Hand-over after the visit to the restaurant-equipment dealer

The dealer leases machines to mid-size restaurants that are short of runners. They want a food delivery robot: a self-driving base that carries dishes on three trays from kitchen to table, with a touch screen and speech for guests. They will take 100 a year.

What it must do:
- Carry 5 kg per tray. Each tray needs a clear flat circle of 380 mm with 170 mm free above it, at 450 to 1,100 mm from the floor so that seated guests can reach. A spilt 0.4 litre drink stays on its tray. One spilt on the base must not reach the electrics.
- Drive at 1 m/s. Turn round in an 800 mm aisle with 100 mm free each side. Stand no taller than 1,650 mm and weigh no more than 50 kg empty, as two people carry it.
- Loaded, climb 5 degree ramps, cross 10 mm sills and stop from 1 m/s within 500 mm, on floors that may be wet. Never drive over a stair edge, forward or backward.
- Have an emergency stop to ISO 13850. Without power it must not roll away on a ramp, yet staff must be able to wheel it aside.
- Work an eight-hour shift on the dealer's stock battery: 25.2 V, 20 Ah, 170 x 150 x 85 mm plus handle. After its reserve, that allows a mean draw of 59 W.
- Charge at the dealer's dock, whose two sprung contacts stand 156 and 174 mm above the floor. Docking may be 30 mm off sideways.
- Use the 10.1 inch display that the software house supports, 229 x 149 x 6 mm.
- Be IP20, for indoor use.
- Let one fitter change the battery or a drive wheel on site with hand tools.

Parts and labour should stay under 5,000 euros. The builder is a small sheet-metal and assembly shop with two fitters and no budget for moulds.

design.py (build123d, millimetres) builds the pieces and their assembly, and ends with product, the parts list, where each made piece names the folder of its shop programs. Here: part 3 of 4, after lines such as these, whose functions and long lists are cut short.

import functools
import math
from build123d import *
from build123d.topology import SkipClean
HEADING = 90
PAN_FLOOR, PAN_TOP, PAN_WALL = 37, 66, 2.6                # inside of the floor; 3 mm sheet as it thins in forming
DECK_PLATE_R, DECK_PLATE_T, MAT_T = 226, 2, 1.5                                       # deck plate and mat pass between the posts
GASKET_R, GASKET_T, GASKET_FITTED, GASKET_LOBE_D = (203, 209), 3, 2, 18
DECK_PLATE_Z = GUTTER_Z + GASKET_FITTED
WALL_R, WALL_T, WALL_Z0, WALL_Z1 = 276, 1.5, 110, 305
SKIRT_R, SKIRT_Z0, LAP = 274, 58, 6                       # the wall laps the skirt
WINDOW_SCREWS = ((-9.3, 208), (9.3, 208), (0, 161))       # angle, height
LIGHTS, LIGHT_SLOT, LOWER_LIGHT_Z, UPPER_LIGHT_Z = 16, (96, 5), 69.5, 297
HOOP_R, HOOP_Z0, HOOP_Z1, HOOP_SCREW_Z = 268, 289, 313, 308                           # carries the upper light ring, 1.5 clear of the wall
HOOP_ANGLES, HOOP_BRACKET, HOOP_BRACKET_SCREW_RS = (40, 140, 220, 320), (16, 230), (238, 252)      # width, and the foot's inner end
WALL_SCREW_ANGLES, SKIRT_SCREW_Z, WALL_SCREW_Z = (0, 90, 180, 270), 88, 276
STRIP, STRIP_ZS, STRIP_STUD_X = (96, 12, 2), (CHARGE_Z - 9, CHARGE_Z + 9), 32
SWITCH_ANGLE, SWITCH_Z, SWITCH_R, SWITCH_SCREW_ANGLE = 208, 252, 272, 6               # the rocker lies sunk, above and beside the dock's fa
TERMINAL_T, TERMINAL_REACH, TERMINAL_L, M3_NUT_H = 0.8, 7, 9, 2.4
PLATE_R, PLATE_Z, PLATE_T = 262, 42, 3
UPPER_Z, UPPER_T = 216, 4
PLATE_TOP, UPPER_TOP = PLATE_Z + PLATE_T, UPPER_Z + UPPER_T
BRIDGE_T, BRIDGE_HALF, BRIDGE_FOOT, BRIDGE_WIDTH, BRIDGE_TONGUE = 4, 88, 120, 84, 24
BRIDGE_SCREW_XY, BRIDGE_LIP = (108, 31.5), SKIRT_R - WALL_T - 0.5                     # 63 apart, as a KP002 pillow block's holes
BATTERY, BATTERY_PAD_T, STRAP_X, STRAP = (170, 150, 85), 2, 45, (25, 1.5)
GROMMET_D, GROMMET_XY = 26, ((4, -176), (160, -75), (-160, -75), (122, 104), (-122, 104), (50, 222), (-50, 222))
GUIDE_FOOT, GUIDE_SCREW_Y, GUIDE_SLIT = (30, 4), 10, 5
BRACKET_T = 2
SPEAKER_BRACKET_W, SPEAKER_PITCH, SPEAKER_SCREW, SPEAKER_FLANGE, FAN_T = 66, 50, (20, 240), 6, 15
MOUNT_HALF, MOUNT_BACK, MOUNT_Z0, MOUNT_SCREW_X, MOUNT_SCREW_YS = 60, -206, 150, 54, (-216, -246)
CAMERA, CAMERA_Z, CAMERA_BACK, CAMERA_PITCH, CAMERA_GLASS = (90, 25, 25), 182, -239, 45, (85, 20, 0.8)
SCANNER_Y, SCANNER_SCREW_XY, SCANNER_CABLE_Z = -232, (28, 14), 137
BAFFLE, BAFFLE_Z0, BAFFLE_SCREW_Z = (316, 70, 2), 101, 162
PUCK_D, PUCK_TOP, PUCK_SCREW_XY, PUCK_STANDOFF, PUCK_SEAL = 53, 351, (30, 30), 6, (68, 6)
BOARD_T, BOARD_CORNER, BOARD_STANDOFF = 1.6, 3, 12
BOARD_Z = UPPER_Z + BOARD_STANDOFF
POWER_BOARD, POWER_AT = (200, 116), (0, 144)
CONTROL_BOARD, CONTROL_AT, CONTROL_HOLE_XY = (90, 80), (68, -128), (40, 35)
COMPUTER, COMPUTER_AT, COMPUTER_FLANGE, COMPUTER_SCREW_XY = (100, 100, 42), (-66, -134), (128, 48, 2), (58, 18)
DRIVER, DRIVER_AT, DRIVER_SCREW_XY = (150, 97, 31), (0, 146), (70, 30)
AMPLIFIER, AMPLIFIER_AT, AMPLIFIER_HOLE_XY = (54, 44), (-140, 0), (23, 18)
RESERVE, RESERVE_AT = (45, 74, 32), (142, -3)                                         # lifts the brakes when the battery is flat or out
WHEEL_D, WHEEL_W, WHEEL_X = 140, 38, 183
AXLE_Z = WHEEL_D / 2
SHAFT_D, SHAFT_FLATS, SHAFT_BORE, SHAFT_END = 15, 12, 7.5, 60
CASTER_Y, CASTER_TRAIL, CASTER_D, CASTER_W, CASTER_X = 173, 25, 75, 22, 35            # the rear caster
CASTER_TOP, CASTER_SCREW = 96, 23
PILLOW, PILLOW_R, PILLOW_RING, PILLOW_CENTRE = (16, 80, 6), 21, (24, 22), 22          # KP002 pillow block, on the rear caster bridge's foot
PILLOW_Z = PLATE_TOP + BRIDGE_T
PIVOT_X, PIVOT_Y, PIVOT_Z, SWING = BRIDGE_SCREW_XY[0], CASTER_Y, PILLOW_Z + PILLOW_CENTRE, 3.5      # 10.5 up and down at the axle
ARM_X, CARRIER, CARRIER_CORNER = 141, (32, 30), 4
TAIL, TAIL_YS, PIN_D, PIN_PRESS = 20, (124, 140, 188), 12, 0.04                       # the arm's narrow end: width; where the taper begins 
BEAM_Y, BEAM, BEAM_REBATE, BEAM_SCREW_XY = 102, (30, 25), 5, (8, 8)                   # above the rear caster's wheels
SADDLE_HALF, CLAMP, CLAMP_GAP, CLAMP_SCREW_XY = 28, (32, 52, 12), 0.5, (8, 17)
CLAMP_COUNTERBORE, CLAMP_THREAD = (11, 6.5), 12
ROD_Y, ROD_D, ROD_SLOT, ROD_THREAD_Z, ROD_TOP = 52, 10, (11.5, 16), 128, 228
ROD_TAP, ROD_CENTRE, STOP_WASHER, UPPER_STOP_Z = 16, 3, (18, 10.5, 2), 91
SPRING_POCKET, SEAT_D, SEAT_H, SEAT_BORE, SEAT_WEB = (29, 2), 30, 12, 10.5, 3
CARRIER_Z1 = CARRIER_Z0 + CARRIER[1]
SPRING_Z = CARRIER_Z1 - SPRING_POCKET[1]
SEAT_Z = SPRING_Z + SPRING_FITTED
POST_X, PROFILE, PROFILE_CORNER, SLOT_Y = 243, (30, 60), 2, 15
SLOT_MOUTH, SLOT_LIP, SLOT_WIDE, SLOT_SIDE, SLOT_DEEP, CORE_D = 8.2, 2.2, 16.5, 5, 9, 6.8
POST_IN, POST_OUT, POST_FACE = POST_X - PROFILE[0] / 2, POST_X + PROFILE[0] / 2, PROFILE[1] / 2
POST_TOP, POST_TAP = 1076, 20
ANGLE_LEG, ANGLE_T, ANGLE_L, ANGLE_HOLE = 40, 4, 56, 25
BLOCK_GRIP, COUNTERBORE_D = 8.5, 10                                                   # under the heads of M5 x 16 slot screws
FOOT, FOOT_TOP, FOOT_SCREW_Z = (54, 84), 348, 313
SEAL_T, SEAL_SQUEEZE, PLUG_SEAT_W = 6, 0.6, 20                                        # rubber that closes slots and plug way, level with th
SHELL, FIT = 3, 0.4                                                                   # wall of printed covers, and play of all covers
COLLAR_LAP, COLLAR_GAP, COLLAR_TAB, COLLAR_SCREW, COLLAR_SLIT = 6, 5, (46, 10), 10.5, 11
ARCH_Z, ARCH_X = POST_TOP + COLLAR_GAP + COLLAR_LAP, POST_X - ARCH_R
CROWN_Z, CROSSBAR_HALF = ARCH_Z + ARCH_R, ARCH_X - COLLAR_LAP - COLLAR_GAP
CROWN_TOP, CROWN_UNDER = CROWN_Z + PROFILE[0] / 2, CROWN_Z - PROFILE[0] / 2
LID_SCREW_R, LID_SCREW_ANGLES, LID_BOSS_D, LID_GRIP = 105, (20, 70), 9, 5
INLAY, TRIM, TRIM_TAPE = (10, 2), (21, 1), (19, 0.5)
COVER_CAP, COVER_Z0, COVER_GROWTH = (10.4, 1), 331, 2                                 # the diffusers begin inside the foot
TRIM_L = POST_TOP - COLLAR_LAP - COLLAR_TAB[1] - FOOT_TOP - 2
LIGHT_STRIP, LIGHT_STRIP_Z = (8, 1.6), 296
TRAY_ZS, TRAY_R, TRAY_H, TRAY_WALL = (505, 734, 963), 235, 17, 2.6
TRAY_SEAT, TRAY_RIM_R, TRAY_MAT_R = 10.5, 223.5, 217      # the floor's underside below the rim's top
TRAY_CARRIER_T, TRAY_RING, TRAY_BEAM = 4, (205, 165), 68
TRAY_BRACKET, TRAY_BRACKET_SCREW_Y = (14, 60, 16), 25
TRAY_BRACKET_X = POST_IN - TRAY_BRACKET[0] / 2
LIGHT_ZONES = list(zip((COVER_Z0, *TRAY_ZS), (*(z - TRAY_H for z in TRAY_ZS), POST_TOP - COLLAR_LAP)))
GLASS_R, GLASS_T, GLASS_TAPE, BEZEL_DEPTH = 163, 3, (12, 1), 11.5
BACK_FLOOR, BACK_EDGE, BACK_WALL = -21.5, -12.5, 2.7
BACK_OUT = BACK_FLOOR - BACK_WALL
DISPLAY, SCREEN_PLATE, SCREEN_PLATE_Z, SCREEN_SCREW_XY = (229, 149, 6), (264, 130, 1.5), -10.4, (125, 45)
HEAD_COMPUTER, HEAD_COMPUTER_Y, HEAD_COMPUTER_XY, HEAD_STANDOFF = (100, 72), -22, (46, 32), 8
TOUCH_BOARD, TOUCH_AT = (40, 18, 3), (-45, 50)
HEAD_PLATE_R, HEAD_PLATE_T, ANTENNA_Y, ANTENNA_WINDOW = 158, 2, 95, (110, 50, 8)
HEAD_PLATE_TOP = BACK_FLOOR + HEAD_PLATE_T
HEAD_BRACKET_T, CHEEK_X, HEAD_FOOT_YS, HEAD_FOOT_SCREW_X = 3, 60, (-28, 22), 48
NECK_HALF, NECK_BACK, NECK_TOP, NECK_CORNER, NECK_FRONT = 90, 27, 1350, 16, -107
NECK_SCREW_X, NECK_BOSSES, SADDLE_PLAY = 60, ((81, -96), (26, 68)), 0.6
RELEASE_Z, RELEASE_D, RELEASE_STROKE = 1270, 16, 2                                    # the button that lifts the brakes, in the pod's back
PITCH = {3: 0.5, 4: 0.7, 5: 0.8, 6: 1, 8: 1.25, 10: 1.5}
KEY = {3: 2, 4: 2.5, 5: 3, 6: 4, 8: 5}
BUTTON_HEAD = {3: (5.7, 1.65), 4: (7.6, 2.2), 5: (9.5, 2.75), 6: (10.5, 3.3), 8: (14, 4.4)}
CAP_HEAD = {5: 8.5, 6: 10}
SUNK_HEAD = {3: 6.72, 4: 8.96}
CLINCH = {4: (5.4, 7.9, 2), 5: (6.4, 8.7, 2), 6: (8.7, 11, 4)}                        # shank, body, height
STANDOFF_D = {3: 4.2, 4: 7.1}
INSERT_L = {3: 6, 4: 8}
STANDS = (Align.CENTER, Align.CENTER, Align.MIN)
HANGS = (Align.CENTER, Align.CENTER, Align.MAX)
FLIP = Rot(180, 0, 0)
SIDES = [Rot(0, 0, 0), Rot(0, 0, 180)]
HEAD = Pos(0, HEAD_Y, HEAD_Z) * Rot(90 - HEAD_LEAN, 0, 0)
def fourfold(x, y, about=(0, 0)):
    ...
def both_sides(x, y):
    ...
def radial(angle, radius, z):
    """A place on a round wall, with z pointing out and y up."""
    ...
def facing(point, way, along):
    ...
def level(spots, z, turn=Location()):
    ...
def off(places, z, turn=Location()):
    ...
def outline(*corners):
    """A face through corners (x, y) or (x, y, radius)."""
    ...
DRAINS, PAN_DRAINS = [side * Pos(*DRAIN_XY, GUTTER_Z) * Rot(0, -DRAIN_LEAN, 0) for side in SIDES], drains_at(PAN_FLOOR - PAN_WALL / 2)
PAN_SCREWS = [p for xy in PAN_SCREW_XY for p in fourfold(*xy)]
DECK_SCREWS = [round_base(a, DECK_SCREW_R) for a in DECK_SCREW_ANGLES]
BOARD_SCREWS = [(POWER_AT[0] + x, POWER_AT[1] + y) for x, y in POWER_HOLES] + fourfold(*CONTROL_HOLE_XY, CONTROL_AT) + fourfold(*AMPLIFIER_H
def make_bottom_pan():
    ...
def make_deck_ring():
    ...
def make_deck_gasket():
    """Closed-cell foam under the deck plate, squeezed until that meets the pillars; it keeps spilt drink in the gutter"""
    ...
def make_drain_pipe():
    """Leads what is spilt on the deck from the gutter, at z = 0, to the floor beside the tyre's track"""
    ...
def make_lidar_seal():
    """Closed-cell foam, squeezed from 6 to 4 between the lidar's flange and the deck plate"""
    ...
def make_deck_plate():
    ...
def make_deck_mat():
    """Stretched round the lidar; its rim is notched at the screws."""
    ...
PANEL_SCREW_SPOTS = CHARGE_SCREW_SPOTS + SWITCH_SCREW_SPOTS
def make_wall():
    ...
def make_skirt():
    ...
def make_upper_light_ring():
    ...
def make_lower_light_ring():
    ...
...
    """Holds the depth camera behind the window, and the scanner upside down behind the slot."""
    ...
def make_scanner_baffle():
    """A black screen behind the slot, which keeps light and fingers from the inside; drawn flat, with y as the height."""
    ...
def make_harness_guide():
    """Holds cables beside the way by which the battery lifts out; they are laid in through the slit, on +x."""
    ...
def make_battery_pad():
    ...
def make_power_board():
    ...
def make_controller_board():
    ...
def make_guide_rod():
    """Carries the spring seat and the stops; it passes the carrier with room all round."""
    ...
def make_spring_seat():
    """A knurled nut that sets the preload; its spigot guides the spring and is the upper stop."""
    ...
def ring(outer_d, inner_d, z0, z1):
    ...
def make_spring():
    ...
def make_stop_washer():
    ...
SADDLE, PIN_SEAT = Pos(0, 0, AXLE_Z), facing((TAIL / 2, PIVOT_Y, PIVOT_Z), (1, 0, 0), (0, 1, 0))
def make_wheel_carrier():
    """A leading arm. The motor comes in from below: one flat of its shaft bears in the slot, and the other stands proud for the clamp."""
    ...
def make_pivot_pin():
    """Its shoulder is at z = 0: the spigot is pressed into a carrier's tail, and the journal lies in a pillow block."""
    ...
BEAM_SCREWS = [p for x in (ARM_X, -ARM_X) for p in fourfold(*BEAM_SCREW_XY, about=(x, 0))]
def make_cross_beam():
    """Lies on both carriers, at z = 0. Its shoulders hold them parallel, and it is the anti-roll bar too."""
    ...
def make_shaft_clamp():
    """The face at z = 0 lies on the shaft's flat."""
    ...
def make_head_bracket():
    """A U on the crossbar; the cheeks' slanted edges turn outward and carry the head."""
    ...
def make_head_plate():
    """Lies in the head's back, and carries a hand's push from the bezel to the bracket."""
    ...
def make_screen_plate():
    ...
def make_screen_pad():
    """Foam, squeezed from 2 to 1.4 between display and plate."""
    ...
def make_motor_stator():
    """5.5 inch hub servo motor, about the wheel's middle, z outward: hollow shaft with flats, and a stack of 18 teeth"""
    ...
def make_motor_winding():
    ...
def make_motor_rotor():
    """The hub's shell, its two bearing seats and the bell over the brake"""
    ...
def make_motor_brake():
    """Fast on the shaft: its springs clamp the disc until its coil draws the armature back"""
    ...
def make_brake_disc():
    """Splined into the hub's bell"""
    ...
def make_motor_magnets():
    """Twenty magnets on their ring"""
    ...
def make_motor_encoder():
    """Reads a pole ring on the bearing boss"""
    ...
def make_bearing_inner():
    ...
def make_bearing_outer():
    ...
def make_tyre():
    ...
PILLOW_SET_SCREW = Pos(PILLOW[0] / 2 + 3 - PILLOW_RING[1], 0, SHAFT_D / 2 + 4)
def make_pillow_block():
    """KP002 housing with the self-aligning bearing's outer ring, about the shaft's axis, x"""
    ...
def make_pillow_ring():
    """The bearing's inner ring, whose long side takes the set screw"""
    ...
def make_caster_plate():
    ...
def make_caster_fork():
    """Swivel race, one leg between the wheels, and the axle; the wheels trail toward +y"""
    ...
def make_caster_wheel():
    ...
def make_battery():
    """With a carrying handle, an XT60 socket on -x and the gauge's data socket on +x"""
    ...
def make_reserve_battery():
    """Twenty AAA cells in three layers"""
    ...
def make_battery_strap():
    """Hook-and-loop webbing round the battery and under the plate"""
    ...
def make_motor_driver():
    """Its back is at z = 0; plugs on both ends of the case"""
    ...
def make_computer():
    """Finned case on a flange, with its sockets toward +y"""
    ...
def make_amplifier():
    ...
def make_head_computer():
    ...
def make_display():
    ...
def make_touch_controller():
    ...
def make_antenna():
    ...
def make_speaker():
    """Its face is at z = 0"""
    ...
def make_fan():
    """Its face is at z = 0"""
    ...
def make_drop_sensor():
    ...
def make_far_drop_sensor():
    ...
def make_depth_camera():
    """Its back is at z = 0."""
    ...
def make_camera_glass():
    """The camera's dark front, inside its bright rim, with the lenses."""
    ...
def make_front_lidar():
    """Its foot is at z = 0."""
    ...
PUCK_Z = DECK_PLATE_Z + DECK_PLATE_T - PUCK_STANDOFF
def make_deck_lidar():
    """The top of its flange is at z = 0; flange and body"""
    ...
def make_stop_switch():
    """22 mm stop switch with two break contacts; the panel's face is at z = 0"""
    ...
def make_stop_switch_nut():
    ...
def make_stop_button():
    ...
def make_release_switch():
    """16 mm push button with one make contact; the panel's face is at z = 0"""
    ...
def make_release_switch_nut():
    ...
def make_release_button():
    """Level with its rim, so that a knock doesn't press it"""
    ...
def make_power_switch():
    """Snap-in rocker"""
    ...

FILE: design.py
def make_ring_terminal():
    with BuildPart() as terminal:
        with BuildSketch():
            with Locations((TERMINAL_REACH / 2, 0)):
                SlotCenterToCenter(TERMINAL_REACH, 6)
        extrude(amount=TERMINAL_T)
        with Locations((TERMINAL_REACH, 0)):
            Cylinder(2.1, TERMINAL_L, align=STANDS)
        Hole(1.6)
    return terminal.part


def make_grommet():
    r = GROMMET_D / 2
    with BuildPart() as grommet:
        revolve(Plane.XZ * outline((r - 2, -2, 1), (r + 2, -2, 1), (r + 2, 0), (r, 0), (r, UPPER_T), (r + 2, UPPER_T), (r + 2, UPPER_T + 2, 1), (r - 2, UPPER_T + 2, 1)), Axis.Z)
    return grommet.part


def make_menu_holder():
    with BuildPart() as holder:
        Box(118, 6, 192, align=STANDS)
        with Locations((0, -3, 0)):
            Box(118, 45, 4, align=(Align.CENTER, Align.MIN, Align.MIN))
    return holder.part


def make_menu_card():
    half = [(37, 7), (52, 22), (52, 172), (37, 187)]
    with BuildPart() as card:
        extrude(Plane.XZ.offset(3) * outline(*half, *[(-x, z) for x, z in half[::-1]]), 0.5)
    return card.part


def make_tumbler():
    with BuildPart() as glass:
        with BuildSketch(Plane.XZ):
            with BuildLine():
                outer, inner = ThreePointArc((24, 0), (35, 42), (28, 94)), ThreePointArc((25, 10), (33, 44), (26.5, 94))
                Polyline(outer @ 0, (0, 0), (0, 10), inner @ 0)
                Line(outer @ 1, inner @ 1)
            make_face()
        revolve(axis=Axis.Z)
    return glass.part


# ======== Standard parts

def socket_screw(size, length, head, top):
    """head: the corners of its half section, from the shank out and back to the axis."""
    tip = 0.12 * size if size < 5 else 0.6
    with BuildPart() as screw:
        revolve(Plane.XZ * outline((0, -length), (size / 2 - tip, -length), (size / 2, tip - length), *head, (0, top)), Axis.Z)
        with BuildSketch(Plane.XY.offset(top)):
            RegularPolygon(KEY[size] / 2, 6, major_radius=False)
        extrude(amount=-0.33 * size, mode=Mode.SUBTRACT)
    return screw.part


@functools.cache
def button_screw(size, length):
    d, h = BUTTON_HEAD[size]
    return socket_screw(size, length, [(size / 2, 0), (d / 2, 0), (d / 2, 0.15 * h), (0.45 * d, 0.42 * h), (0.35 * d, 0.75 * h), (0.25 * d, h)], h)


@functools.cache
def cap_screw(size, length):
    r = CAP_HEAD[size] / 2
    return socket_screw(size, length, [(size / 2, 0), (r, 0), (r, 0.9 * size), (0.9 * r, size)], size)


@functools.cache
def sunk_screw(size, length):
    r = SUNK_HEAD[size] / 2
    return socket_screw(size, length, [(size / 2, size / 2 - r), (r, 0)], 0)


@functools.cache
def set_screw(size, length):
    with BuildPart() as screw:
        revolve(Plane.XZ * outline((0, -length), (size / 2 - 0.5, -length), (size / 2, 0.5 - length), (size / 2, 0), (0, 0)), Axis.Z)
        with BuildSketch():
            RegularPolygon(size / 4, 6, major_radius=False)
        extrude(amount=-size / 2, mode=Mode.SUBTRACT)
    return screw.part


@functools.cache
def nut(size, flats, height, collar=0):
    """collar: the whole height of a nut with a nylon ring."""
    with BuildPart() as part:
        with BuildSketch():
            RegularPolygon(flats / 2, 6, major_radius=False)
        extrude(amount=height)
        if collar:
            Cylinder(flats / 2 - 0.2, collar, align=STANDS)
        Hole(size / 2)
    return part.part


@functools.cache
def clinch_nut(size):
    shank, wide, height = CLINCH[size]
    with BuildPart() as part:
        Cylinder(wide / 2, height, align=STANDS)
        Cylinder(shank / 2, 0.9, align=HANGS)
        Hole(size / 2)
    return part.part


@functools.cache
def standoff(size, length):
    return ring(STANDOFF_D[size], size, 0, length)


@functools.cache
def insert(size):
    return ring(size + 1, size, -INSERT_L[size], 0)


def make_stud():
    with BuildPart() as stud:
        Cylinder(3 / 2, 12, align=STANDS)
    return stud.part


def make_slot_nut():
    """M5 nut for slot 8 of the 30 series; the profile's face is at z = 0, and the slot runs along x."""
    half = [(3.9, -0.7), (3.9, -SLOT_LIP), (7.7, -SLOT_LIP), (7.7, -SLOT_SIDE + 0.2), (5.1, -7.4)]
    with BuildPart() as part:
        extrude(Plane.YZ * outline(*half, *[(-y, z) for y, z in half[::-1]]), 8, both=True)
        Hole(5 / 2)
    return part.part


# ======== Places. Screws, nuts and inserts come in against their own z.

def post_slots(x, *heights):
    """Sites on both slots of both posts' inner or outer faces."""
    return [side * facing((x, y, z), (x - POST_X, 0, 0), (0, 0, 1)) for z in heights for side in SIDES for y in (SLOT_Y, -SLOT_Y)]


def front_slots(*heights, back=False):
    return [Pos(x, POST_FACE if back else -POST_FACE, z + FIT / 2) * Rot(0, 0, 0 if back else 180) for z in heights for x in (POST_X, -POST_X)]


def bar_slots(way, z, spots):
    return [facing((x, y, z), way, (1, 0, 0)) for x, y in spots]


MOTORS = [side * facing((WHEEL_X, 0, AXLE_Z), (1, 0, 0), (0, 1, 0)) for side in SIDES]
BEARINGS = [motor * Pos(0, 0, z) for motor in MOTORS for z in (9, -18)]
CARRIERS = [Pos(x, 0) for x in (ARM_X, -ARM_X)]
PILLOWS = [Pos(0, PIVOT_Y, PIVOT_Z) * side * Pos(PIVOT_X, 0) for side in SIDES]
PINS = [Pos(0, PIVOT_Y, PIVOT_Z) * side * facing((ARM_X - TAIL / 2, 0, 0), (1, 0, 0), (0, 1, 0)) for side in SIDES]
CLAMPS = off([carrier * SADDLE for carrier in CARRIERS], -SHAFT_FLATS / 2, FLIP)
CLAMP_SCREWS = [clamp * Pos(x, y, CLAMP[2] - CLAMP_COUNTERBORE[1]) for clamp in CLAMPS for x, y in fourfold(*CLAMP_SCREW_XY)]
CROSS_BEAM = Pos(0, BEAM_Y, CARRIER_Z1)
RANGEFINDERS = [bracket * DROP_SENSOR for bracket in DROP_BRACKETS] + [bracket * FAR_SENSOR for bracket in FAR_BRACKETS]
HOOP_BRACKETS = [Rot(0, 0, a) for a in HOOP_ANGLES]
CASTERS = [Pos(0, y, CASTER_TOP) for y in (-CASTER_Y, CASTER_Y)]
CASTER_WHEELS = [facing((x, y + CASTER_TRAIL, CASTER_D / 2), (x, 0, 0), (0, 1, 0)) for y in (-CASTER_Y, CASTER_Y) for x in (CASTER_X, -CASTER_X)]
COLLAR_SITES = [Pos(POST_X, 0, POST_TOP), facing((-CROSSBAR_HALF, 0, CROWN_Z), (-1, 0, 0), (0, 0, 1))]
ELBOWS = [Pos(ARCH_X, 0, ARCH_Z), Pos(-ARCH_X, 0, ARCH_Z) * Rot(0, -90, 0)]
INLAYS = [elbow * Plane.XZ.offset(POST_FACE - INLAY[1]).location for elbow in ELBOWS]
TRAYS = [Pos(0, 0, z) for z in TRAY_ZS]
BRACKET_TOP = -TRAY_SEAT - TRAY_CARRIER_T
CROSSBAR = facing((-CROSSBAR_HALF, 0, CROWN_Z), (1, 0, 0), (0, 0, 1))
POSTS = [side * Pos(POST_X, 0, PLATE_TOP) for side in SIDES]
TRIMS = [side * facing((POST_OUT, 0, FOOT_TOP + 1 + TRIM_L / 2), (1, 0, 0), (0, 0, 1)) for side in SIDES]
BEHIND_STRIP = [REAR * Pos(x, z) for x, z in STRIP_STUDS]
TERMINALS = off(BEHIND_STRIP[::2], -SHELL - M3_NUT_H, FLIP)
VENT_UNITS = [[turn * VENT_FACE * Pos(x, y) for x, y in VENT_SCREWS] for turn in VENT_BRACKETS]
SPEAKER_HOLES, FAN_HOLES = VENT_UNITS[0] + VENT_UNITS[1], VENT_UNITS[2]
PLUGS = front_slots(*(z - TRAY_H for z in (*TRAY_ZS, COVER_Z0)))
SLOT_SEALS = [side * Pos(x, y, FOOT_TOP) * Rot(0, 0, turn) for side in SIDES for x, turn in ((POST_IN, 90), (POST_OUT, -90)) for y in (SLOT_Y, -SLOT_Y)]

BLOCK_SLOTS = post_slots(POST_OUT, SKIRT_SCREW_Z, WALL_SCREW_Z)
ANGLE_SLOTS = post_slots(POST_IN, UPPER_TOP + ANGLE_HOLE)
FOOT_SLOTS = post_slots(POST_IN, FOOT_SCREW_Z)
TRAY_SLOTS = post_slots(POST_IN, *(z + BRACKET_TOP - TRAY_BRACKET[2] / 2 for z in TRAY_ZS))
COLLAR_SLOTS = post_slots(POST_IN, POST_TOP - COLLAR_SCREW)
CROWN_SLOTS = bar_slots((0, 0, -1), CROWN_UNDER, fourfold(CROSSBAR_HALF - COLLAR_SCREW, SLOT_Y))
HEAD_SLOTS = bar_slots((0, 0, 1), CROWN_TOP, fourfold(HEAD_FOOT_SCREW_X, SLOT_Y))
NECK_SLOTS = bar_slots((0, 0, -1), CROWN_UNDER, fourfold(NECK_SCREW_X, SLOT_Y))

# Each kind of fastener: its standard, and the places of its copies
FASTENERS = {
    "Base screw, thread lock": ("ISO7380 M6x16", level(SPACERS + RODS, PLATE_Z, FLIP)),
    "Post screw, thread lock": ("ISO7380 M8x20", level(fourfold(POST_X, SLOT_Y), PLATE_Z, FLIP)),
    "Spacer screw": ("ISO7380 M6x16", level(SPACERS, UPPER_TOP)),
    "Base nut": ("CLINCH M6", level(BRIDGE_SCREWS + PILLOW_SCREWS, PLATE_Z, FLIP)),
    "Bridge screw, thread lock": ("ISO7380 M6x10", level(BRIDGE_SCREWS, PLATE_TOP + BRIDGE_T)),
    "Tongue nut": ("CLINCH M4", [radial(a, BRIDGE_LIP - BRIDGE_T, SKIRT_SCREW_Z) * FLIP for a in (0, 180)]),
    "Caster screw, thread lock": ("ISO7380 M6x10", [caster * Pos(x, y, BRIDGE_T) for caster in CASTERS for x, y in fourfold(CASTER_SCREW, CASTER_SCREW)]),
    "Pan standoff": ("STANDOFF M4x8", level(PAN_SCREWS, PLATE_TOP, FLIP)),
    "Pan screw": ("ISO7380 M4x10", level(PAN_SCREWS, PAN_FLOOR - PAN_WALL, FLIP)),
    "Drop sensor screw": ("ISO7380 M3x6", [place for seat in RANGEFINDERS for place in off(sensor_holes(seat), 1.5)]),
    "Drop bracket screw": ("ISO7380 M4x6", level(DROP_SCREWS, PLATE_TOP + BRACKET_T) + level(FAR_SCREWS, CASTER_TOP + BRIDGE_T + BRACKET_T)),
    "Pillow block screw, thread lock": ("ISO7380 M6x16", level(PILLOW_SCREWS, PILLOW_Z + PILLOW[2])),
    "Pillow set screw": ("ISO4026 M4x4", [pillow * PILLOW_SET_SCREW for pillow in PILLOWS]),
    "Clamp screw, thread lock": ("ISO4762 M6x16", CLAMP_SCREWS),
    "Beam screw, thread lock": ("ISO4762 M6x30", [CROSS_BEAM * place for place in level(BEAM_SCREWS, BEAM[1] - BEAM_REBATE)]),
    "Lock nut": ("ISO4035 M10", level(RODS, SEAT_Z + SEAT_H)),
    "Rod nut": ("ISO4035 M10", level(RODS, UPPER_Z - 5) + level(RODS, UPPER_TOP)),
    "Angle nut": ("CLINCH M5", level(ANGLE_SCREWS, UPPER_Z, FLIP)),
    "Angle screw": ("ISO7380 M5x10", level(ANGLE_SCREWS, UPPER_TOP + ANGLE_T) + off(ANGLE_SLOTS, ANGLE_T)),
    "Board standoff": ("STANDOFF M3x12", level(BOARD_SCREWS, UPPER_Z)),
    "Board screw": ("ISO7380 M3x6", level(BOARD_SCREWS, BOARD_Z + BOARD_T)),
    "Driver screw, thread lock": ("ISO7380 M4x6", level(DRIVER_SCREWS, UPPER_Z - 2, FLIP)),
    "Computer screw": ("ISO7380 M4x8", level(COMPUTER_SCREWS, UPPER_TOP + COMPUTER_FLANGE[2])),
    "Pillar screw": ("ISO7380 M4x12", level(DECK_SCREWS, UPPER_Z, FLIP)),
    "Vent bracket screw": ("ISO7380 M4x6", level(VENT_BRACKET_SCREWS, UPPER_Z - BRACKET_T, FLIP)),
    "Speaker screw": ("ISO7380 M4x16", off(SPEAKER_HOLES, BRACKET_T)),
    "Fan screw": ("ISO7380 M4x25", off(FAN_HOLES, BRACKET_T)),
    "Vent nut": ("ISO10511 M4", off(SPEAKER_HOLES, -SPEAKER_FLANGE, FLIP) + off(FAN_HOLES, -FAN_T, FLIP)),
    "Guide screw": ("ISO7380 M4x8", level(GUIDE_SCREWS, UPPER_TOP + GUIDE_FOOT[1])),
    "Wall bracket screw": ("ISO7380 M4x6", level(WALL_BRACKET_SCREWS, UPPER_TOP + BRACKET_T)),
    "Wall bracket nut": ("CLINCH M4", [radial(a, WALL_BRACKET_R - BRACKET_T, WALL_SCREW_Z) * FLIP for a in (0, 180)]),
    "Hoop bracket screw": ("ISO7380 M4x6", level(HOOP_BRACKET_SCREWS, UPPER_TOP + BRACKET_T)),
    "Hoop screw": ("ISO7380 M3x6", [radial(a, HOOP_R, HOOP_SCREW_Z) for a in HOOP_ANGLES]),
    "Mount insert": ("INSERT M4x8", MOUNT_TOP_INSERTS),
    "Mount screw": ("ISO7380 M4x12", off(MOUNT_TOP_INSERTS, UPPER_T)),
    "Sensor insert": ("INSERT M3x6", MOUNT_FACE_INSERTS + SCANNER_INSERTS + BAFFLE_INSERTS),
    "Baffle screw": ("ISO7380 M3x8", off(BAFFLE_INSERTS, BAFFLE[2])),
    "Camera screw": ("ISO7380 M3x6", CAMERA_SCREWS),
    "Lidar screw": ("ISO7380 M3x8", off(SCANNER_INSERTS, 3) + level(fourfold(*PUCK_SCREW_XY), PUCK_Z - 3, FLIP)),
    "Lidar standoff": ("STANDOFF M3x6", level(fourfold(*PUCK_SCREW_XY), PUCK_Z + PUCK_STANDOFF, FLIP)),
    "Block insert": ("INSERT M4x8", [radial(a, r - WALL_T - FIT, z) for r, z in ((SKIRT_R, SKIRT_SCREW_Z), (WALL_R, WALL_SCREW_Z)) for a in (90, 270)]),
    "Block screw": ("ISO4762 M5x16", off(BLOCK_SLOTS, BLOCK_GRIP)),
    "Window screw": ("ISO7380 M3x6", [radial(a, SKIRT_R, z) for a, z in WINDOW_SCREWS]),
    "Skirt screw": ("ISO7380 M4x8", [radial(a, SKIRT_R, SKIRT_SCREW_Z) for a in WALL_SCREW_ANGLES]),
    "Wall screw": ("ISO7380 M4x8", [radial(a, WALL_R, WALL_SCREW_Z) for a in WALL_SCREW_ANGLES]),
    "Panel nut": ("CLINCH M4", [radial(a, WALL_R - WALL_T - 0.02, z) * FLIP for a, z in PANEL_SCREW_SPOTS]),
    "Panel screw": ("ISO7380 M4x8", [radial(a, WALL_R + SHELL, z) for a, z in PANEL_SCREW_SPOTS]),
    "Strip stud": ("STUD M3x12", off(BEHIND_STRIP, STRIP[2], FLIP)),
    "Strip nut": ("ISO4032 M3", off(BEHIND_STRIP, -SHELL, FLIP)),
    "Terminal nut": ("ISO4032 M3", off(TERMINALS, TERMINAL_T)),
    "Deck screw": ("ISO7380 M4x12", level(DECK_SCREWS, DECK_PLATE_Z + DECK_PLATE_T)),
    "Foot screw": ("ISO7380 M5x10", off(FOOT_SLOTS, SHELL)),
    "Tray bracket screw": ("ISO4762 M5x16", off(TRAY_SLOTS, BLOCK_GRIP)),
    "Carrier screw": ("ISO10642 M4x12", [tray * Pos(x, y, -TRAY_SEAT) for tray in TRAYS for x, y in TRAY_CARRIER_SCREWS]),
    "Tray screw": ("ISO10642 M3x6", [tray * Pos(x, y, TRAY_FLOOR) for tray in TRAYS for x, y in TRAY_SCREWS]),
    "Knee screw, thread lock": ("ISO7380 M8x25", [elbow * place for elbow in ELBOWS for place in KNEE_SCREWS]),
    "Elbow insert": ("INSERT M3x6", [elbow * place for elbow in ELBOWS for place in off(LID_SCREWS, ELBOW_BOSS_Y)]),
    "Elbow screw": ("ISO7380 M3x25", [elbow * place for elbow in ELBOWS for place in off(LID_SCREWS, LID_GRIP - ELBOW_BOSS_Y)]),
    "Collar screw": ("ISO7380 M5x10", off(COLLAR_SLOTS + CROWN_SLOTS, SHELL)),
    "Head bracket screw": ("ISO7380 M5x10", off(HEAD_SLOTS, HEAD_BRACKET_T)),
    "Head bracket nut": ("CLINCH M5", [HEAD * Pos(x, y, BACK_OUT - HEAD_BRACKET_T) * FLIP for x, y in HEAD_BOLTS]),
    "Head bolt": ("ISO7380 M5x12", [HEAD * Pos(x, y, HEAD_PLATE_TOP) for x, y in HEAD_BOLTS]),
    "Neck screw": ("ISO7380 M5x10", off(NECK_SLOTS, SHELL)),
    "Neck insert": ("INSERT M4x8", NECK_INSERTS),
    "Neck floor screw": ("ISO7380 M4x10", off(NECK_INSERTS, SHELL)),
    "Bezel insert": ("INSERT M4x8", [HEAD * place for place in BEZEL_INSERTS]),
    "Bezel screw": ("ISO7380 M4x12", [HEAD * place for place in off(BEZEL_INSERTS, HEAD_PLATE_T + BACK_WALL)]),
    "Screen insert": ("INSERT M3x6", [HEAD * place for place in SCREEN_INSERTS]),
    "Screen screw": ("ISO7380 M3x6", [HEAD * place for place in off(SCREEN_INSERTS, SCREEN_PLATE[2])]),
    "Head standoff": ("STANDOFF M3x8", [HEAD * place for place in level(HEAD_COMPUTER_SCREWS, SCREEN_PLATE_Z, FLIP)]),
    "Head computer screw": ("ISO7380 M3x6", [HEAD * place for place in level(HEAD_COMPUTER_SCREWS, SCREEN_PLATE_Z - HEAD_STANDOFF - BOARD_T, FLIP)]),
}
SLOT_NUTS = {"Block slot nut": BLOCK_SLOTS, "Angle slot nut": ANGLE_SLOTS, "Foot slot nut": FOOT_SLOTS, "Tray slot nut": TRAY_SLOTS,
             "Collar slot nut": COLLAR_SLOTS + CROWN_SLOTS, "Head slot nut": HEAD_SLOTS + NECK_SLOTS}


def standard_part(name):
    kind, thread = name.split(" M")
    size, *length = map(int, thread.split("x"))
    return {"ISO7380": lambda: button_screw(size, *length), "ISO4762": lambda: cap_screw(size, *length), "ISO10642": lambda: sunk_screw(size, *length),
            "ISO4035": lambda: nut(size, 16, 5), "ISO4032": lambda: nut(size, 5.5, M3_NUT_H), "ISO10511": lambda: nut(size, 7, 3.2, 5), "CLINCH": lambda: clinch_nut(size),
            "ISO4026": lambda: set_screw(size, *length), "STANDOFF": lambda: standoff(size, *length), "INSERT": lambda: insert(size), "STUD": make_stud}[kind]()


def copies(part, places):
    return [place * part for place in places]


def fasteners(name):
    standard, places = FASTENERS[name]
    return copies(standard_part(standard), places)


if __name__ == "__main__":
    middle_diffuser, slot_nut, stop_washer = make_middle_diffuser(), make_slot_nut(), make_stop_washer()
    table = TRAYS[1] * Pos(0, 0, TRAY_FLOOR + MAT_T)
    menu = table * Pos(-55, -15) * Rot(0, 0, -45)
    assembly = Compound(children=[
        Pos(0, 0, PLATE_Z) * make_base_plate(),  # Base plate-1
        Pos(0, 0, UPPER_Z) * make_upper_plate(),  # Upper plate-1
        *copies(make_spacer(), level(SPACERS, PLATE_TOP)),  # Spacer
        *copies(make_deck_pillar(), level(DECK_SCREWS, UPPER_TOP)),  # Deck pillar
        *copies(make_caster_bridge(), SIDES),  # Caster bridge
        *copies(make_caster_plate(), CASTERS),  # Caster plate
        *copies(make_caster_fork(), CASTERS),  # Caster fork
        *copies(make_caster_wheel(), CASTER_WHEELS),  # Caster wheel
        *copies(make_guide_rod(), level(RODS, PLATE_TOP)),  # Guide rod
        *copies(stop_washer, level(RODS, PLATE_TOP) + level(RODS, UPPER_STOP_Z)),  # Stop washer
        *copies(make_pivot_pin(), PINS),  # Pivot pin
        CROSS_BEAM * make_cross_beam(),  # Cross beam-1
        *copies(make_pillow_block(), PILLOWS),  # Pillow block
        *copies(make_pillow_ring(), PILLOWS),  # Pillow block inner ring
        *copies(make_wheel_carrier(), CARRIERS),  # Wheel carrier
        *copies(make_shaft_clamp(), CLAMPS),  # Shaft clamp
        *copies(make_spring(), level(RODS, SPRING_Z)),  # Spring
        *copies(make_spring_seat(), level(RODS, SEAT_Z)),  # Spring seat
        *copies(make_motor_stator(), MOTORS),  # Motor stator
        *copies(make_motor_winding(), MOTORS),  # Motor winding
        *copies(make_motor_encoder(), MOTORS),  # Motor encoder
        *copies(make_motor_rotor(), MOTORS),  # Motor rotor
        *copies(make_motor_magnets(), MOTORS),  # Motor magnets
        *copies(make_motor_brake(), MOTORS),  # Motor brake
        *copies(make_brake_disc(), MOTORS),  # Brake disc
        *copies(make_bearing_inner(), BEARINGS),  # Hub bearing inner ring
        *copies(make_bearing_outer(), BEARINGS),  # Hub bearing outer ring
        *copies(make_tyre(), MOTORS),  # Tyre
        Pos(0, 0, PLATE_TOP) * make_battery_pad(),  # Battery pad-1
        Pos(0, 0, PLATE_TOP + BATTERY_PAD_T) * make_battery(),  # Battery-1
        *copies(make_battery_strap(), [Pos(STRAP_X, 0), Pos(-STRAP_X, 0)]),  # Battery strap
        *copies(make_drop_bracket(), DROP_BRACKETS),  # Drop bracket
        *copies(make_drop_sensor(), RANGEFINDERS[:2]),  # Drop sensor
        *copies(make_far_drop_bracket(), FAR_BRACKETS),  # Far drop bracket
        *copies(make_far_drop_sensor(), RANGEFINDERS[2:]),  # Far drop sensor
        Pos(*DRIVER_AT, UPPER_Z) * FLIP * make_motor_driver(),  # Motor driver-1
        Pos(*COMPUTER_AT, UPPER_TOP) * Rot(0, 0, -90) * make_computer(),  # Computer-1

        Pos(*POWER_AT, BOARD_Z) * make_power_board(),  # Power board-1
        Pos(*CONTROL_AT, BOARD_Z) * make_controller_board(),  # Controller board-1
        Pos(*AMPLIFIER_AT, BOARD_Z) * make_amplifier(),  # Amplifier-1
        Pos(*RESERVE_AT, UPPER_TOP) * make_reserve_battery(),  # Reserve battery-1
        *copies(make_grommet(), level(GROMMET_XY, UPPER_Z)),  # Grommet
        *copies(make_harness_guide(), level(GUIDES, UPPER_TOP)),  # Harness guide
        *copies(make_vent_bracket(), VENT_BRACKETS),  # Vent bracket
        *copies(make_speaker(), [turn * VENT_FACE for turn in VENT_BRACKETS[:2]]),  # Speaker
        VENT_BRACKETS[2] * VENT_FACE * make_fan(),  # Fan-1
        make_sensor_mount(),  # Sensor mount-1
        facing((0, MOUNT_BACK, 0), (0, 1, 0), (-1, 0, 0)) * make_scanner_baffle(),  # Scanner baffle-1
        radial(0, -CAMERA_BACK, CAMERA_Z) * make_depth_camera(),  # Depth camera-1
        radial(0, CAMERA[2] - CAMERA_BACK, CAMERA_Z) * make_camera_glass(),  # Camera glass-1
        Pos(0, SCANNER_Y, MOUNT_Z0) * FLIP * make_front_lidar(),  # Front lidar-1
        *copies(make_wall_bracket(), SIDES),  # Wall bracket
        *copies(make_skirt_block(), level(SIDES, SKIRT_SCREW_Z)),  # Skirt block
        *copies(make_wall_block(), level(SIDES, WALL_SCREW_Z)),  # Wall block
        *copies(make_hoop_bracket(), HOOP_BRACKETS),  # Hoop bracket
        make_light_hoop(),  # Light hoop-1
        make_skirt(),  # Skirt-1
        make_wall(),  # Wall-1
        Pos(0, 0, LOWER_LIGHT_Z) * make_lower_light_ring(),  # Lower light ring-1
        Pos(0, 0, UPPER_LIGHT_Z) * make_upper_light_ring(),  # Upper light ring-1
        make_charge_panel(),  # Charge panel-1
        *copies(make_charge_strip(), [REAR * Pos(0, z) for z in STRIP_ZS]),  # Charge strip
        *copies(make_ring_terminal(), TERMINALS),  # Ring terminal
        Rot(0, 0, SWITCH_ANGLE) * make_switch_cup(),  # Switch cup-1
        SWITCH_SEAT * make_power_switch(),  # Power switch-1
        make_bottom_pan(),  # Bottom pan-1
        make_deck_ring(),  # Deck ring-1
        *copies(make_drain_pipe(), DRAINS),  # Drain pipe
        Pos(0, 0, DECK_PLATE_Z - GASKET_T) * make_deck_gasket(),  # Deck gasket-1
        Pos(0, 0, DECK_PLATE_Z) * make_deck_plate(),  # Deck plate-1
        Pos(0, 0, DECK_PLATE_Z + DECK_PLATE_T) * make_deck_mat(),  # Deck mat-1
        Pos(0, 0, PUCK_Z) * make_deck_lidar(),  # Deck lidar-1
        Pos(0, 0, PUCK_Z) * make_lidar_seal(),  # Lidar seal-1
        *copies(make_post(), POSTS),  # Post
        *copies(make_post_angle(), [side * Pos(POST_IN, 0, UPPER_TOP) * Rot(0, 0, 180) for side in SIDES]),  # Post angle
        make_foot(),  # Foot-1
        SIDES[1] * make_mirrored_foot(),  # Mirrored foot-1
        *copies(make_slot_seal(), SLOT_SEALS),  # Slot seal
        *copies(make_foot_plug(), level(both_sides(POST_X, POST_FACE), FOOT_TOP)),  # Foot plug
        *copies(make_post_light(), [Pos(x, SLOT_DEEP - POST_FACE, LIGHT_STRIP_Z) * Rot(0, 0, 180) for x in (POST_X, -POST_X)]),  # Post light
        *copies(make_lower_diffuser(), front_slots(LIGHT_ZONES[0][0])),  # Lower diffuser
        *copies(middle_diffuser, front_slots(LIGHT_ZONES[1][0])),  # Second diffuser
        *copies(middle_diffuser, front_slots(LIGHT_ZONES[2][0])),  # Third diffuser
        *copies(make_upper_diffuser(), front_slots(LIGHT_ZONES[3][0])),  # Upper diffuser
        *copies(make_slot_plug(), PLUGS),  # Slot plug
        *copies(make_rear_slot_cover(), front_slots(FOOT_TOP - SEAL_T, back=True)),  # Rear slot cover
        *copies(make_trim_tape(), TRIMS),  # Trim tape
        *copies(make_post_trim(), off(TRIMS, TRIM_TAPE[1])),  # Post trim
        *copies(make_tray_bracket(), [tray * side * Pos(TRAY_BRACKET_X, 0, BRACKET_TOP) for tray in TRAYS for side in SIDES]),  # Tray bracket
        *copies(make_tray_carrier(), off(TRAYS, -TRAY_SEAT)),  # Tray carrier
        *copies(make_tray(), TRAYS),  # Tray
        *copies(make_tray_mat(), off(TRAYS, TRAY_FLOOR)),  # Tray mat
        *copies(make_collar(), COLLAR_SITES),  # Collar
        *copies(make_mirrored_collar(), [SIDES[1] * site for site in COLLAR_SITES]),  # Mirrored collar
        *copies(make_knee(), [elbow * KNEE_IN_BLOCK.inverse() for elbow in ELBOWS]),  # Knee
        *copies(make_elbow(), ELBOWS),  # Elbow
        *copies(make_elbow_lid(), ELBOWS),  # Elbow lid
        *copies(make_elbow_inlay(), INLAYS),  # Elbow inlay
        CROSSBAR * make_crossbar(),  # Crossbar-1
        facing((COLLAR_LAP - CROSSBAR_HALF + FIT / 2, -POST_FACE, CROWN_Z), (1, 0, 0), (0, 0, 1)) * make_crossbar_trim(),  # Crossbar trim-1
        *copies(make_crown_slot_cover(), [facing((s * (NECK_HALF + FIT / 2), POST_FACE, CROWN_Z), (s, 0, 0), (0, 0, -s)) for s in (1, -1)]),  # Crown slot cover
        make_head_bracket(),  # Head bracket-1
        make_neck_cover(),  # Neck cover-1
        Pos(0, 0, CROWN_UNDER) * make_neck_floor(),  # Neck floor-1
        STOP * make_stop_switch(),  # Stop switch-1
        STOP * make_stop_switch_nut(),  # Stop switch nut-1
        STOP * make_stop_button(),  # Stop button-1
        RELEASE * make_release_switch(),  # Release switch-1
        RELEASE * make_release_switch_nut(),  # Release switch nut-1
        RELEASE * make_release_button(),  # Release button-1
        HEAD * make_head_back(),  # Head back-1
        HEAD * Pos(0, 0, BACK_FLOOR) * make_head_plate(),  # Head plate-1
        HEAD * Pos(0, ANTENNA_Y, BACK_FLOOR) * make_antenna(),  # Antenna-1
        HEAD * make_bezel(),  # Bezel-1
        HEAD * Pos(0, 0, -GLASS_T) * make_glass_tape(),  # Glass tape-1
        HEAD * make_face_glass(),  # Face glass-1
        HEAD * Pos(0, 0, -GLASS_T) * make_display(),  # Display-1
        *copies(make_screen_pad(), [HEAD * Pos(x, 0, -GLASS_T - DISPLAY[2]) for x in (95, -95)]),  # Screen pad
        HEAD * Pos(0, 0, SCREEN_PLATE_Z) * make_screen_plate(),  # Screen plate-1
        HEAD * Pos(*TOUCH_AT, SCREEN_PLATE_Z - SCREEN_PLATE[2]) * make_touch_controller(),  # Touch controller-1
        HEAD * Pos(0, HEAD_COMPUTER_Y, SCREEN_PLATE_Z - HEAD_STANDOFF) * FLIP * make_head_computer(),  # Head computer-1
        menu * make_menu_holder(),  # Menu holder-1
        menu * make_menu_card(),  # Menu card-1
        table * Pos(23, -108) * make_tumbler(),  # Tumbler-1
        *fasteners("Base screw, thread lock"),  # Base screw, thread lock
        *fasteners("Post screw, thread lock"),  # Post screw, thread lock
        *fasteners("Spacer screw"),  # Spacer screw
        *fasteners("Base nut"),  # Base nut
        *fasteners("Bridge screw, thread lock"),  # Bridge screw, thread lock
        *fasteners("Tongue nut"),  # Tongue nut
        *fasteners("Caster screw, thread lock"),  # Caster screw, thread lock
        *fasteners("Pan standoff"),  # Pan standoff
        *fasteners("Pan screw"),  # Pan screw
        *fasteners("Drop sensor screw"),  # Drop sensor screw
        *fasteners("Drop bracket screw"),  # Drop bracket screw
        *fasteners("Pillow block screw, thread lock"),  # Pillow block screw, thread lock
        *fasteners("Pillow set screw"),  # Pillow set screw
        *fasteners("Clamp screw, thread lock"),  # Clamp screw, thread lock
        *fasteners("Beam screw, thread lock"),  # Beam screw, thread lock
        *fasteners("Lock nut"),  # Lock nut
        *fasteners("Rod nut"),  # Rod nut
        *fasteners("Angle nut"),  # Angle nut
        *fasteners("Angle screw"),  # Angle screw
        *fasteners("Board standoff"),  # Board standoff
        *fasteners("Board screw"),  # Board screw
        *fasteners("Driver screw, thread lock"),  # Driver screw, thread lock
        *fasteners("Computer screw"),  # Computer screw
        *fasteners("Pillar screw"),  # Pillar screw
        *fasteners("Vent bracket screw"),  # Vent bracket screw
        *fasteners("Speaker screw"),  # Speaker screw
        *fasteners("Fan screw"),  # Fan screw
        *fasteners("Vent nut"),  # Vent nut
        *fasteners("Guide screw"),  # Guide screw
        *fasteners("Wall bracket screw"),  # Wall bracket screw
        *fasteners("Wall bracket nut"),  # Wall bracket nut
        *fasteners("Hoop bracket screw"),  # Hoop bracket screw
        *fasteners("Hoop screw"),  # Hoop screw
        *fasteners("Mount insert"),  # Mount insert
        *fasteners("Mount screw"),  # Mount screw
        *fasteners("Sensor insert"),  # Sensor insert
        *fasteners("Baffle screw"),  # Baffle screw
        *fasteners("Camera screw"),  # Camera screw
        *fasteners("Lidar screw"),  # Lidar screw
        *fasteners("Lidar standoff"),  # Lidar standoff
        *fasteners("Block insert"),  # Block insert
        *fasteners("Block screw"),  # Block screw
        *fasteners("Window screw"),  # Window screw
        *fasteners("Skirt screw"),  # Skirt screw
        *fasteners("Wall screw"),  # Wall screw
        *fasteners("Panel nut"),  # Panel nut
        *fasteners("Panel screw"),  # Panel screw
        *fasteners("Strip stud"),  # Strip stud
        *fasteners("Strip nut"),  # Strip nut
        *fasteners("Terminal nut"),  # Terminal nut
        *fasteners("Deck screw"),  # Deck screw
        *fasteners("Foot screw"),  # Foot screw
        *fasteners("Tray bracket screw"),  # Tray bracket screw
        *fasteners("Carrier screw"),  # Carrier screw
        *fasteners("Tray screw"),  # Tray screw
        *fasteners("Knee screw, thread lock"),  # Knee screw, thread lock
        *fasteners("Elbow insert"),  # Elbow insert
        *fasteners("Elbow screw"),  # Elbow screw
        *fasteners("Collar screw"),  # Collar screw
        *fasteners("Head bracket screw"),  # Head bracket screw
        *fasteners("Head bracket nut"),  # Head bracket nut
        *fasteners("Head bolt"),  # Head bolt
        *fasteners("Neck screw"),  # Neck screw
        *fasteners("Neck insert"),  # Neck insert
        *fasteners("Neck floor screw"),  # Neck floor screw
        *fasteners("Bezel insert"),  # Bezel insert
        *fasteners("Bezel screw"),  # Bezel screw
        *fasteners("Screen insert"),  # Screen insert
        *fasteners("Screen screw"),  # Screen screw
        *fasteners("Head standoff"),  # Head standoff
        *fasteners("Head computer screw"),  # Head computer screw
        *copies(slot_nut, SLOT_NUTS["Block slot nut"]),  # Block slot nut
        *copies(slot_nut, SLOT_NUTS["Angle slot nut"]),  # Angle slot nut
        *copies(slot_nut, SLOT_NUTS["Foot slot nut"]),  # Foot slot nut
        *copies(slot_nut, SLOT_NUTS["Tray slot nut"]),  # Tray slot nut
        *copies(slot_nut, SLOT_NUTS["Collar slot nut"]),  # Collar slot nut
        *copies(slot_nut, SLOT_NUTS["Head slot nut"]),  # Head slot nut
    ])
    assembly.locate(Rot(0, 0, HEADING))

    # ======== The product

    def names(piece, first=1, last=None):
        """Copies first to last of a piece; without last, all of a fastener."""
        count = len(SLOT_NUTS[piece] if piece in SLOT_NUTS else FASTENERS[piece][1]) if last is None else last
        return [f"{piece}-{k}" for k in range(first, count + 1)]

    def turned(point):
        """A point or direction as the robot stands."""
        return [round(v, 5) + 0.0 for v in Vector(*point).rotate(Axis.Z, HEADING)]

    def put(items, way=(0, 0, 1), travel=60):
        return {"put": [items] if isinstance(items, str) else list(items), "from": turned(way), "travel": travel}

    def put_along(items, *moves):
        return {"put": items, "path": [turned(move) for move in moves]}

    def drive_in(piece, first=1, last=None, travel=30, way=1):
        """One step for each direction in which these fasteners go in."""
        steps = {}
        for name in names(piece, first, last):
            axis = FASTENERS[piece][1][int(name.rpartition("-")[2]) - 1].z_axis.direction * way
            steps.setdefault(tuple(round(v, 5) + 0.0 for v in axis), []).append(name)
        return [put(items, axis, travel) for axis, items in steps.items()]

    def down_posts(items, z):
        return put(items, UP, POST_TOP + 60 - z)

    def group(name, steps, way=(0, 0, 1), travel=60):
        return [{"group": name, "steps": steps}, put("@" + name, way, travel)]

    def paired(firsts, seconds, how):
        """Joins between copies; the seconds are shared evenly among the firsts."""
        seconds = [seconds] if isinstance(seconds, str) else seconds
        return [[a, seconds[k * len(seconds) // len(firsts)], how] for k, a in enumerate(firsts)]

    def made(material, finish, folder=None):
        return {"material": material, "finish": finish, **({"folder": folder} if folder else {})}

    def bought(name, material, finish, grams, **more):
        return {"bought": name, "material": material, "finish": finish, "grams": grams, **more}

    def tapped(size, spots, z0, z1):
        return [{"male": False, "d": size, "pitch": PITCH[size], "from": [x, y, z0], "to": [x, y, z1]} for x, y in spots]

    UP, DOWN, AHEAD, BEHIND, LEFT, RIGHT = (0, 0, 1), (0, 0, -1), (0, -1, 0), (0, 1, 0), (1, 0, 0), (-1, 0, 0)
    FACE = tuple(Plane(HEAD).z_dir)
    NAPE = tuple(-v for v in FACE)
    BLUE, WHITE, GREY, DARK = "#2f4577", "#dcdcd8", "#a9a7a2", "#35373a"
    ALU, SHEET_ALU, EXTRUDED, STEEL, THIN_STEEL = "aluminium 6061-T6", "aluminium 5052-H32", "aluminium 6063-T6", "mild steel S235", "steel DC01"
    MOTOR = "hub servo motor 5.5 inch, 24 V 150 W, 5 N m rated, 9 N m peak, with 1024-line encoder, spring-applied brake and tyre"
    CASTER = "twin-wheel swivel castor 75 x 22, polyurethane, ball bearings"
    STOP_SWITCH = "emergency stop button 22 mm, 2 NC, twist to release"
    RELEASE_SWITCH = "momentary push button 16 mm, 1 NO, 3 A, sealed"
    PILLOW_BLOCK = "pillow block KP002, bore 15, self-aligning ball bearing"
    DEPTH_CAMERA = "stereo depth camera 90 x 25 x 25, USB 5 V 3.5 W"
    FEET = ["Foot-1", "Mirrored foot-1"]
    MENU = "table menu holder 118 x 192"

    pieces = {
        "Base plate": made(STEEL, "black paint"), "Upper plate": made(SHEET_ALU, "aluminium"),
        "Spacer": made(ALU, "aluminium"), "Deck pillar": made(ALU, "aluminium"), "Caster bridge": made(STEEL, "black paint"),
        "Guide rod": {**made("stainless steel 303", "stainless steel"),
                      "threads": [{"male": True, "d": ROD_D, "pitch": PITCH[ROD_D], "from": [0, 0, ROD_TOP - PLATE_TOP], "to": [0, 0, ROD_THREAD_Z - PLATE_TOP]}]},
        "Spring seat": {**made(ALU, "aluminium"), "threads": tapped(ROD_D, [(0, 0)], SEAT_H, -2)},
        "Stop washer": made("rubber NBR", "black rubber"), "Spring": made("spring steel", "blackened steel"), "Pivot pin": made("steel C45", "blackened steel"),
        "Wheel carrier": made(ALU, "aluminium"), "Cross beam": made(ALU, "aluminium"), "Shaft clamp": made(ALU, "aluminium"), "Battery pad": made("rubber EPDM", "black rubber"),
        "Drop bracket": made(THIN_STEEL, "zinc steel"), "Far drop bracket": made(THIN_STEEL, "zinc steel"),
        "Hoop bracket": made(THIN_STEEL, "zinc steel"), "Light hoop": made(SHEET_ALU, "aluminium"),
        "Power board": made("FR4", "green plastic"), "Controller board": made("FR4", "green plastic"),
        "Harness guide": made("PA12", "black plastic"), "Vent bracket": made(THIN_STEEL, "zinc steel"), "Wall bracket": made(THIN_STEEL, "zinc steel"), "Sensor mount": made("PETG", "black plastic"),
        "Skirt block": made("PA12", "grey plastic"), "Wall block": made("PA12", "grey plastic"),
        "Skirt": made(THIN_STEEL, BLUE + " paint"), "Wall": made(THIN_STEEL, WHITE + " paint"), "Scanner baffle": made("ABS", "black plastic"),
        "Charge panel": made("PA12", "black plastic"), "Charge strip": made("brass C260", "nickel"), "Switch cup": made("PA12", "black plastic"),
        "Bottom pan": made("ABS", BLUE + " plastic"), "Deck ring": made("ABS", BLUE + " plastic"),
        "Deck plate": made(SHEET_ALU, BLUE + " paint"), "Deck mat": made("rubber EPDM", DARK + " rubber"),
        "Deck gasket": made("foam", "black rubber"), "Lidar seal": made("foam", "black rubber"), "Drain pipe": made("PVC", "dark grey plastic"),
        "Post": made(EXTRUDED, BLUE + " paint"), "Crossbar": made(EXTRUDED, BLUE + " paint"), "Post angle": made(EXTRUDED, "aluminium"),
        "Foot": made("PETG", BLUE + " paint"), "Mirrored foot": made("PETG", BLUE + " paint"),
        "Foot plug": made("rubber EPDM", "black rubber"), "Slot seal": made("rubber EPDM", "black rubber"),
        "Collar": made("PA12", GREY + " paint"), "Mirrored collar": made("PA12", GREY + " paint"),
        "Knee": made(ALU, "aluminium"), "Elbow": made("PETG", BLUE + " paint"), "Elbow lid": made("PETG", BLUE + " paint"),
        "Lower diffuser": made("PC", "#b85cf0 plastic"), "Second diffuser": made("PC", "#eeeeb0 plastic", "middle_diffuser"),
        "Third diffuser": made("PC", "#55d9a0 plastic", "middle_diffuser"), "Upper diffuser": made("PC", "#dc96e0 plastic"),
        "Slot plug": made("PA12", BLUE + " plastic"), "Rear slot cover": made("PVC", BLUE + " plastic"), "Crossbar trim": made("PVC", GREY + " plastic"),
        "Post trim": made("ABS", GREY + " plastic"), "Elbow inlay": made("ABS", GREY + " plastic"), "Crown slot cover": made("PA12", BLUE + " plastic"),
        "Tray bracket": made(ALU, BLUE + " paint"), "Tray carrier": made(ALU, BLUE + " paint"),
        "Tray": made("ABS", BLUE + " plastic"), "Tray mat": made("rubber EPDM", DARK + " rubber"),
        "Head bracket": made(STEEL, "zinc steel"), "Neck cover": made("PETG", GREY + " paint"), "Neck floor": made("ABS", GREY + " plastic"),
        "Head back": made("ABS", GREY + " plastic"), "Head plate": made(SHEET_ALU, "aluminium"), "Bezel": made("PA12", WHITE + " paint"),
        "Screen plate": made(SHEET_ALU, "aluminium"), "Screen pad": made("foam", "black rubber"), "Glass tape": made("foam", "black rubber"),
    }
    for name, piece in pieces.items():
        piece.setdefault("folder", name.lower().replace(" ", "_"))
    pieces |= {
        "Motor stator": bought(MOTOR, "steel", "steel", 875), "Motor winding": bought(MOTOR, "copper", "copper", 420),
        "Motor encoder": bought(MOTOR, "FR4", "green plastic", 10), "Motor rotor": bought(MOTOR, "steel", "black paint", 930),
        "Motor magnets": bought(MOTOR, "steel", "nickel", 160), "Tyre": bought(MOTOR, "rubber", "black rubber", 260),
        "Motor brake": bought(MOTOR, "steel", "zinc steel", 220), "Brake disc": bought(MOTOR, "bakelite", "dark grey plastic", 12),
        "Hub bearing inner ring": bought(MOTOR, "steel", "steel", 10), "Hub bearing outer ring": bought(MOTOR, "steel", "steel", 20),
        "Caster plate": bought(CASTER, "steel", "zinc steel", 230, threads=tapped(6, fourfold(CASTER_SCREW, CASTER_SCREW), 0, -6)),
        "Caster fork": bought(CASTER, "steel", "zinc steel", 420), "Caster wheel": bought(CASTER, "TPU", "#4f9a90 plastic", 110),
        "Pillow block": bought(PILLOW_BLOCK, "zinc", "zinc steel", 65),
        "Pillow block inner ring": bought(PILLOW_BLOCK, "steel", "steel", 35,
                                          threads=tapped(4, [(PILLOW_SET_SCREW.position.X, 0)], PILLOW_RING[0] / 2, SHAFT_D / 2)),
        "Battery": bought("lithium-ion battery 25.2 V 20 Ah with handle, thermistor and BMS protection with CAN charge gauge", "PVC", "#2a7fd4 plastic", 3400),
        "Battery strap": bought("hook-and-loop webbing strap 25 mm", "webbing", "dark grey plastic", 15, flexible=True),
        "Reserve battery": bought("NiMH battery pack 24 V 0.8 Ah, 20 AAA cells, 74 x 45 x 32, on self-adhesive hook-and-loop tape", "PVC", "yellow plastic", 260),
        "Drop sensor": bought("infrared distance sensor 4 to 30 cm, 5 V", "ABS", "black plastic", 4),
        "Far drop sensor": bought("time-of-flight distance sensor 0.1 to 4 m, 100 Hz, analogue output, class 1, 5 V 0.35 W", "ABS", "black plastic", 6),
        "Motor driver": bought("two-channel hub servo driver 24 V 2 x 15 A, CAN, with wired stop input and servo-on output", "aluminium", "black paint", 450),
        "Computer": bought("fanless navigation computer 12 V 18 W", "aluminium", "dark grey paint", 650),
        "Amplifier": bought("class D amplifier module 12 V 2 x 3 W", "FR4", "blue plastic", 25),
        "Speaker": bought("speaker 8 ohm 3 W, 60 x 60", "steel", "black plastic", 90),
        "Fan": bought("fan 12 V 1 W, 60 x 60 x 15", "PBT-GF30", "black plastic", 35),
        "Grommet": bought("rubber grommet 26 x 4", "rubber", "black rubber", 2),
        "Ring terminal": bought("right-angle ring terminal M3, 1.5 mm2, tinned", "copper", "nickel", 1),
        "Trim tape": bought("double-sided acrylic foam tape 19 x 0.5", "foam", "grey plastic", 3),
        "Depth camera": bought(DEPTH_CAMERA, "aluminium", "aluminium", 72, threads=tapped(3, [(CAMERA_PITCH / 2, 0), (-CAMERA_PITCH / 2, 0)], 0, 5)),
        "Camera glass": bought(DEPTH_CAMERA, "glass", "#2b2d2e plastic", 3),
        "Front lidar": bought("lidar scanner 12 m, class 1, USB 5 V 2 W", "PC", "#3a3a3c plastic", 110),
        "Deck lidar": bought("lidar scanner 360 degrees 30 m, class 1, sealed, USB 5 V 2 W", "PC", "black plastic", 180),
        "Upper light ring": bought("addressable silicone LED strip 5 V 3 W, 1690 long", "silicone", "#d070f0 plastic", 110),
        "Lower light ring": bought("addressable silicone LED strip 5 V 3 W, 1690 long", "silicone", "#a040e8 plastic", 110),
        "Post light": bought("addressable LED strip 5 V 2 W, 8 wide, self-adhesive", "silicone", "white plastic", 14),
        "Power switch": {"bought": "SWITCH rocker"},
        "Stop switch": bought(STOP_SWITCH, "PA6", "yellow plastic", 30, threads=[{"male": True, "d": 22, "pitch": 1, "from": [0, 0, 0], "to": [0, 0, -12]}]),
        "Stop switch nut": bought("panel nut M22 x 1", "PA6", "black plastic", 2, threads=[{"male": False, "d": 22, "pitch": 1, "from": [0, 0, -SHELL], "to": [0, 0, -SHELL - 6]}]),
        "Stop button": bought(STOP_SWITCH, "PA6", "red plastic", 12),
        "Release switch": bought(RELEASE_SWITCH, "PA6", "black plastic", 8, threads=[{"male": True, "d": RELEASE_D, "pitch": 1, "from": [0, 0, 0], "to": [0, 0, -10]}]),
        "Release switch nut": bought("panel nut M16 x 1", "PA6", "black plastic", 1,
                                     threads=[{"male": False, "d": RELEASE_D, "pitch": 1, "from": [0, 0, -SHELL], "to": [0, 0, -SHELL - 4]}]),
        "Release button": bought(RELEASE_SWITCH, "PA6", "blue plastic", 1),
        "Face glass": bought("toughened capacitive touch glass 326 x 3 with flex tail, printed black behind", "glass", "#050506 plastic", 630),
        "Display": bought("10.1 inch display 1280 x 800, 3 W", "steel", "dark grey paint", 300),
        "Touch controller": bought("capacitive touch controller module, USB 5 V 0.5 W, self-adhesive", "FR4", "green plastic", 4),
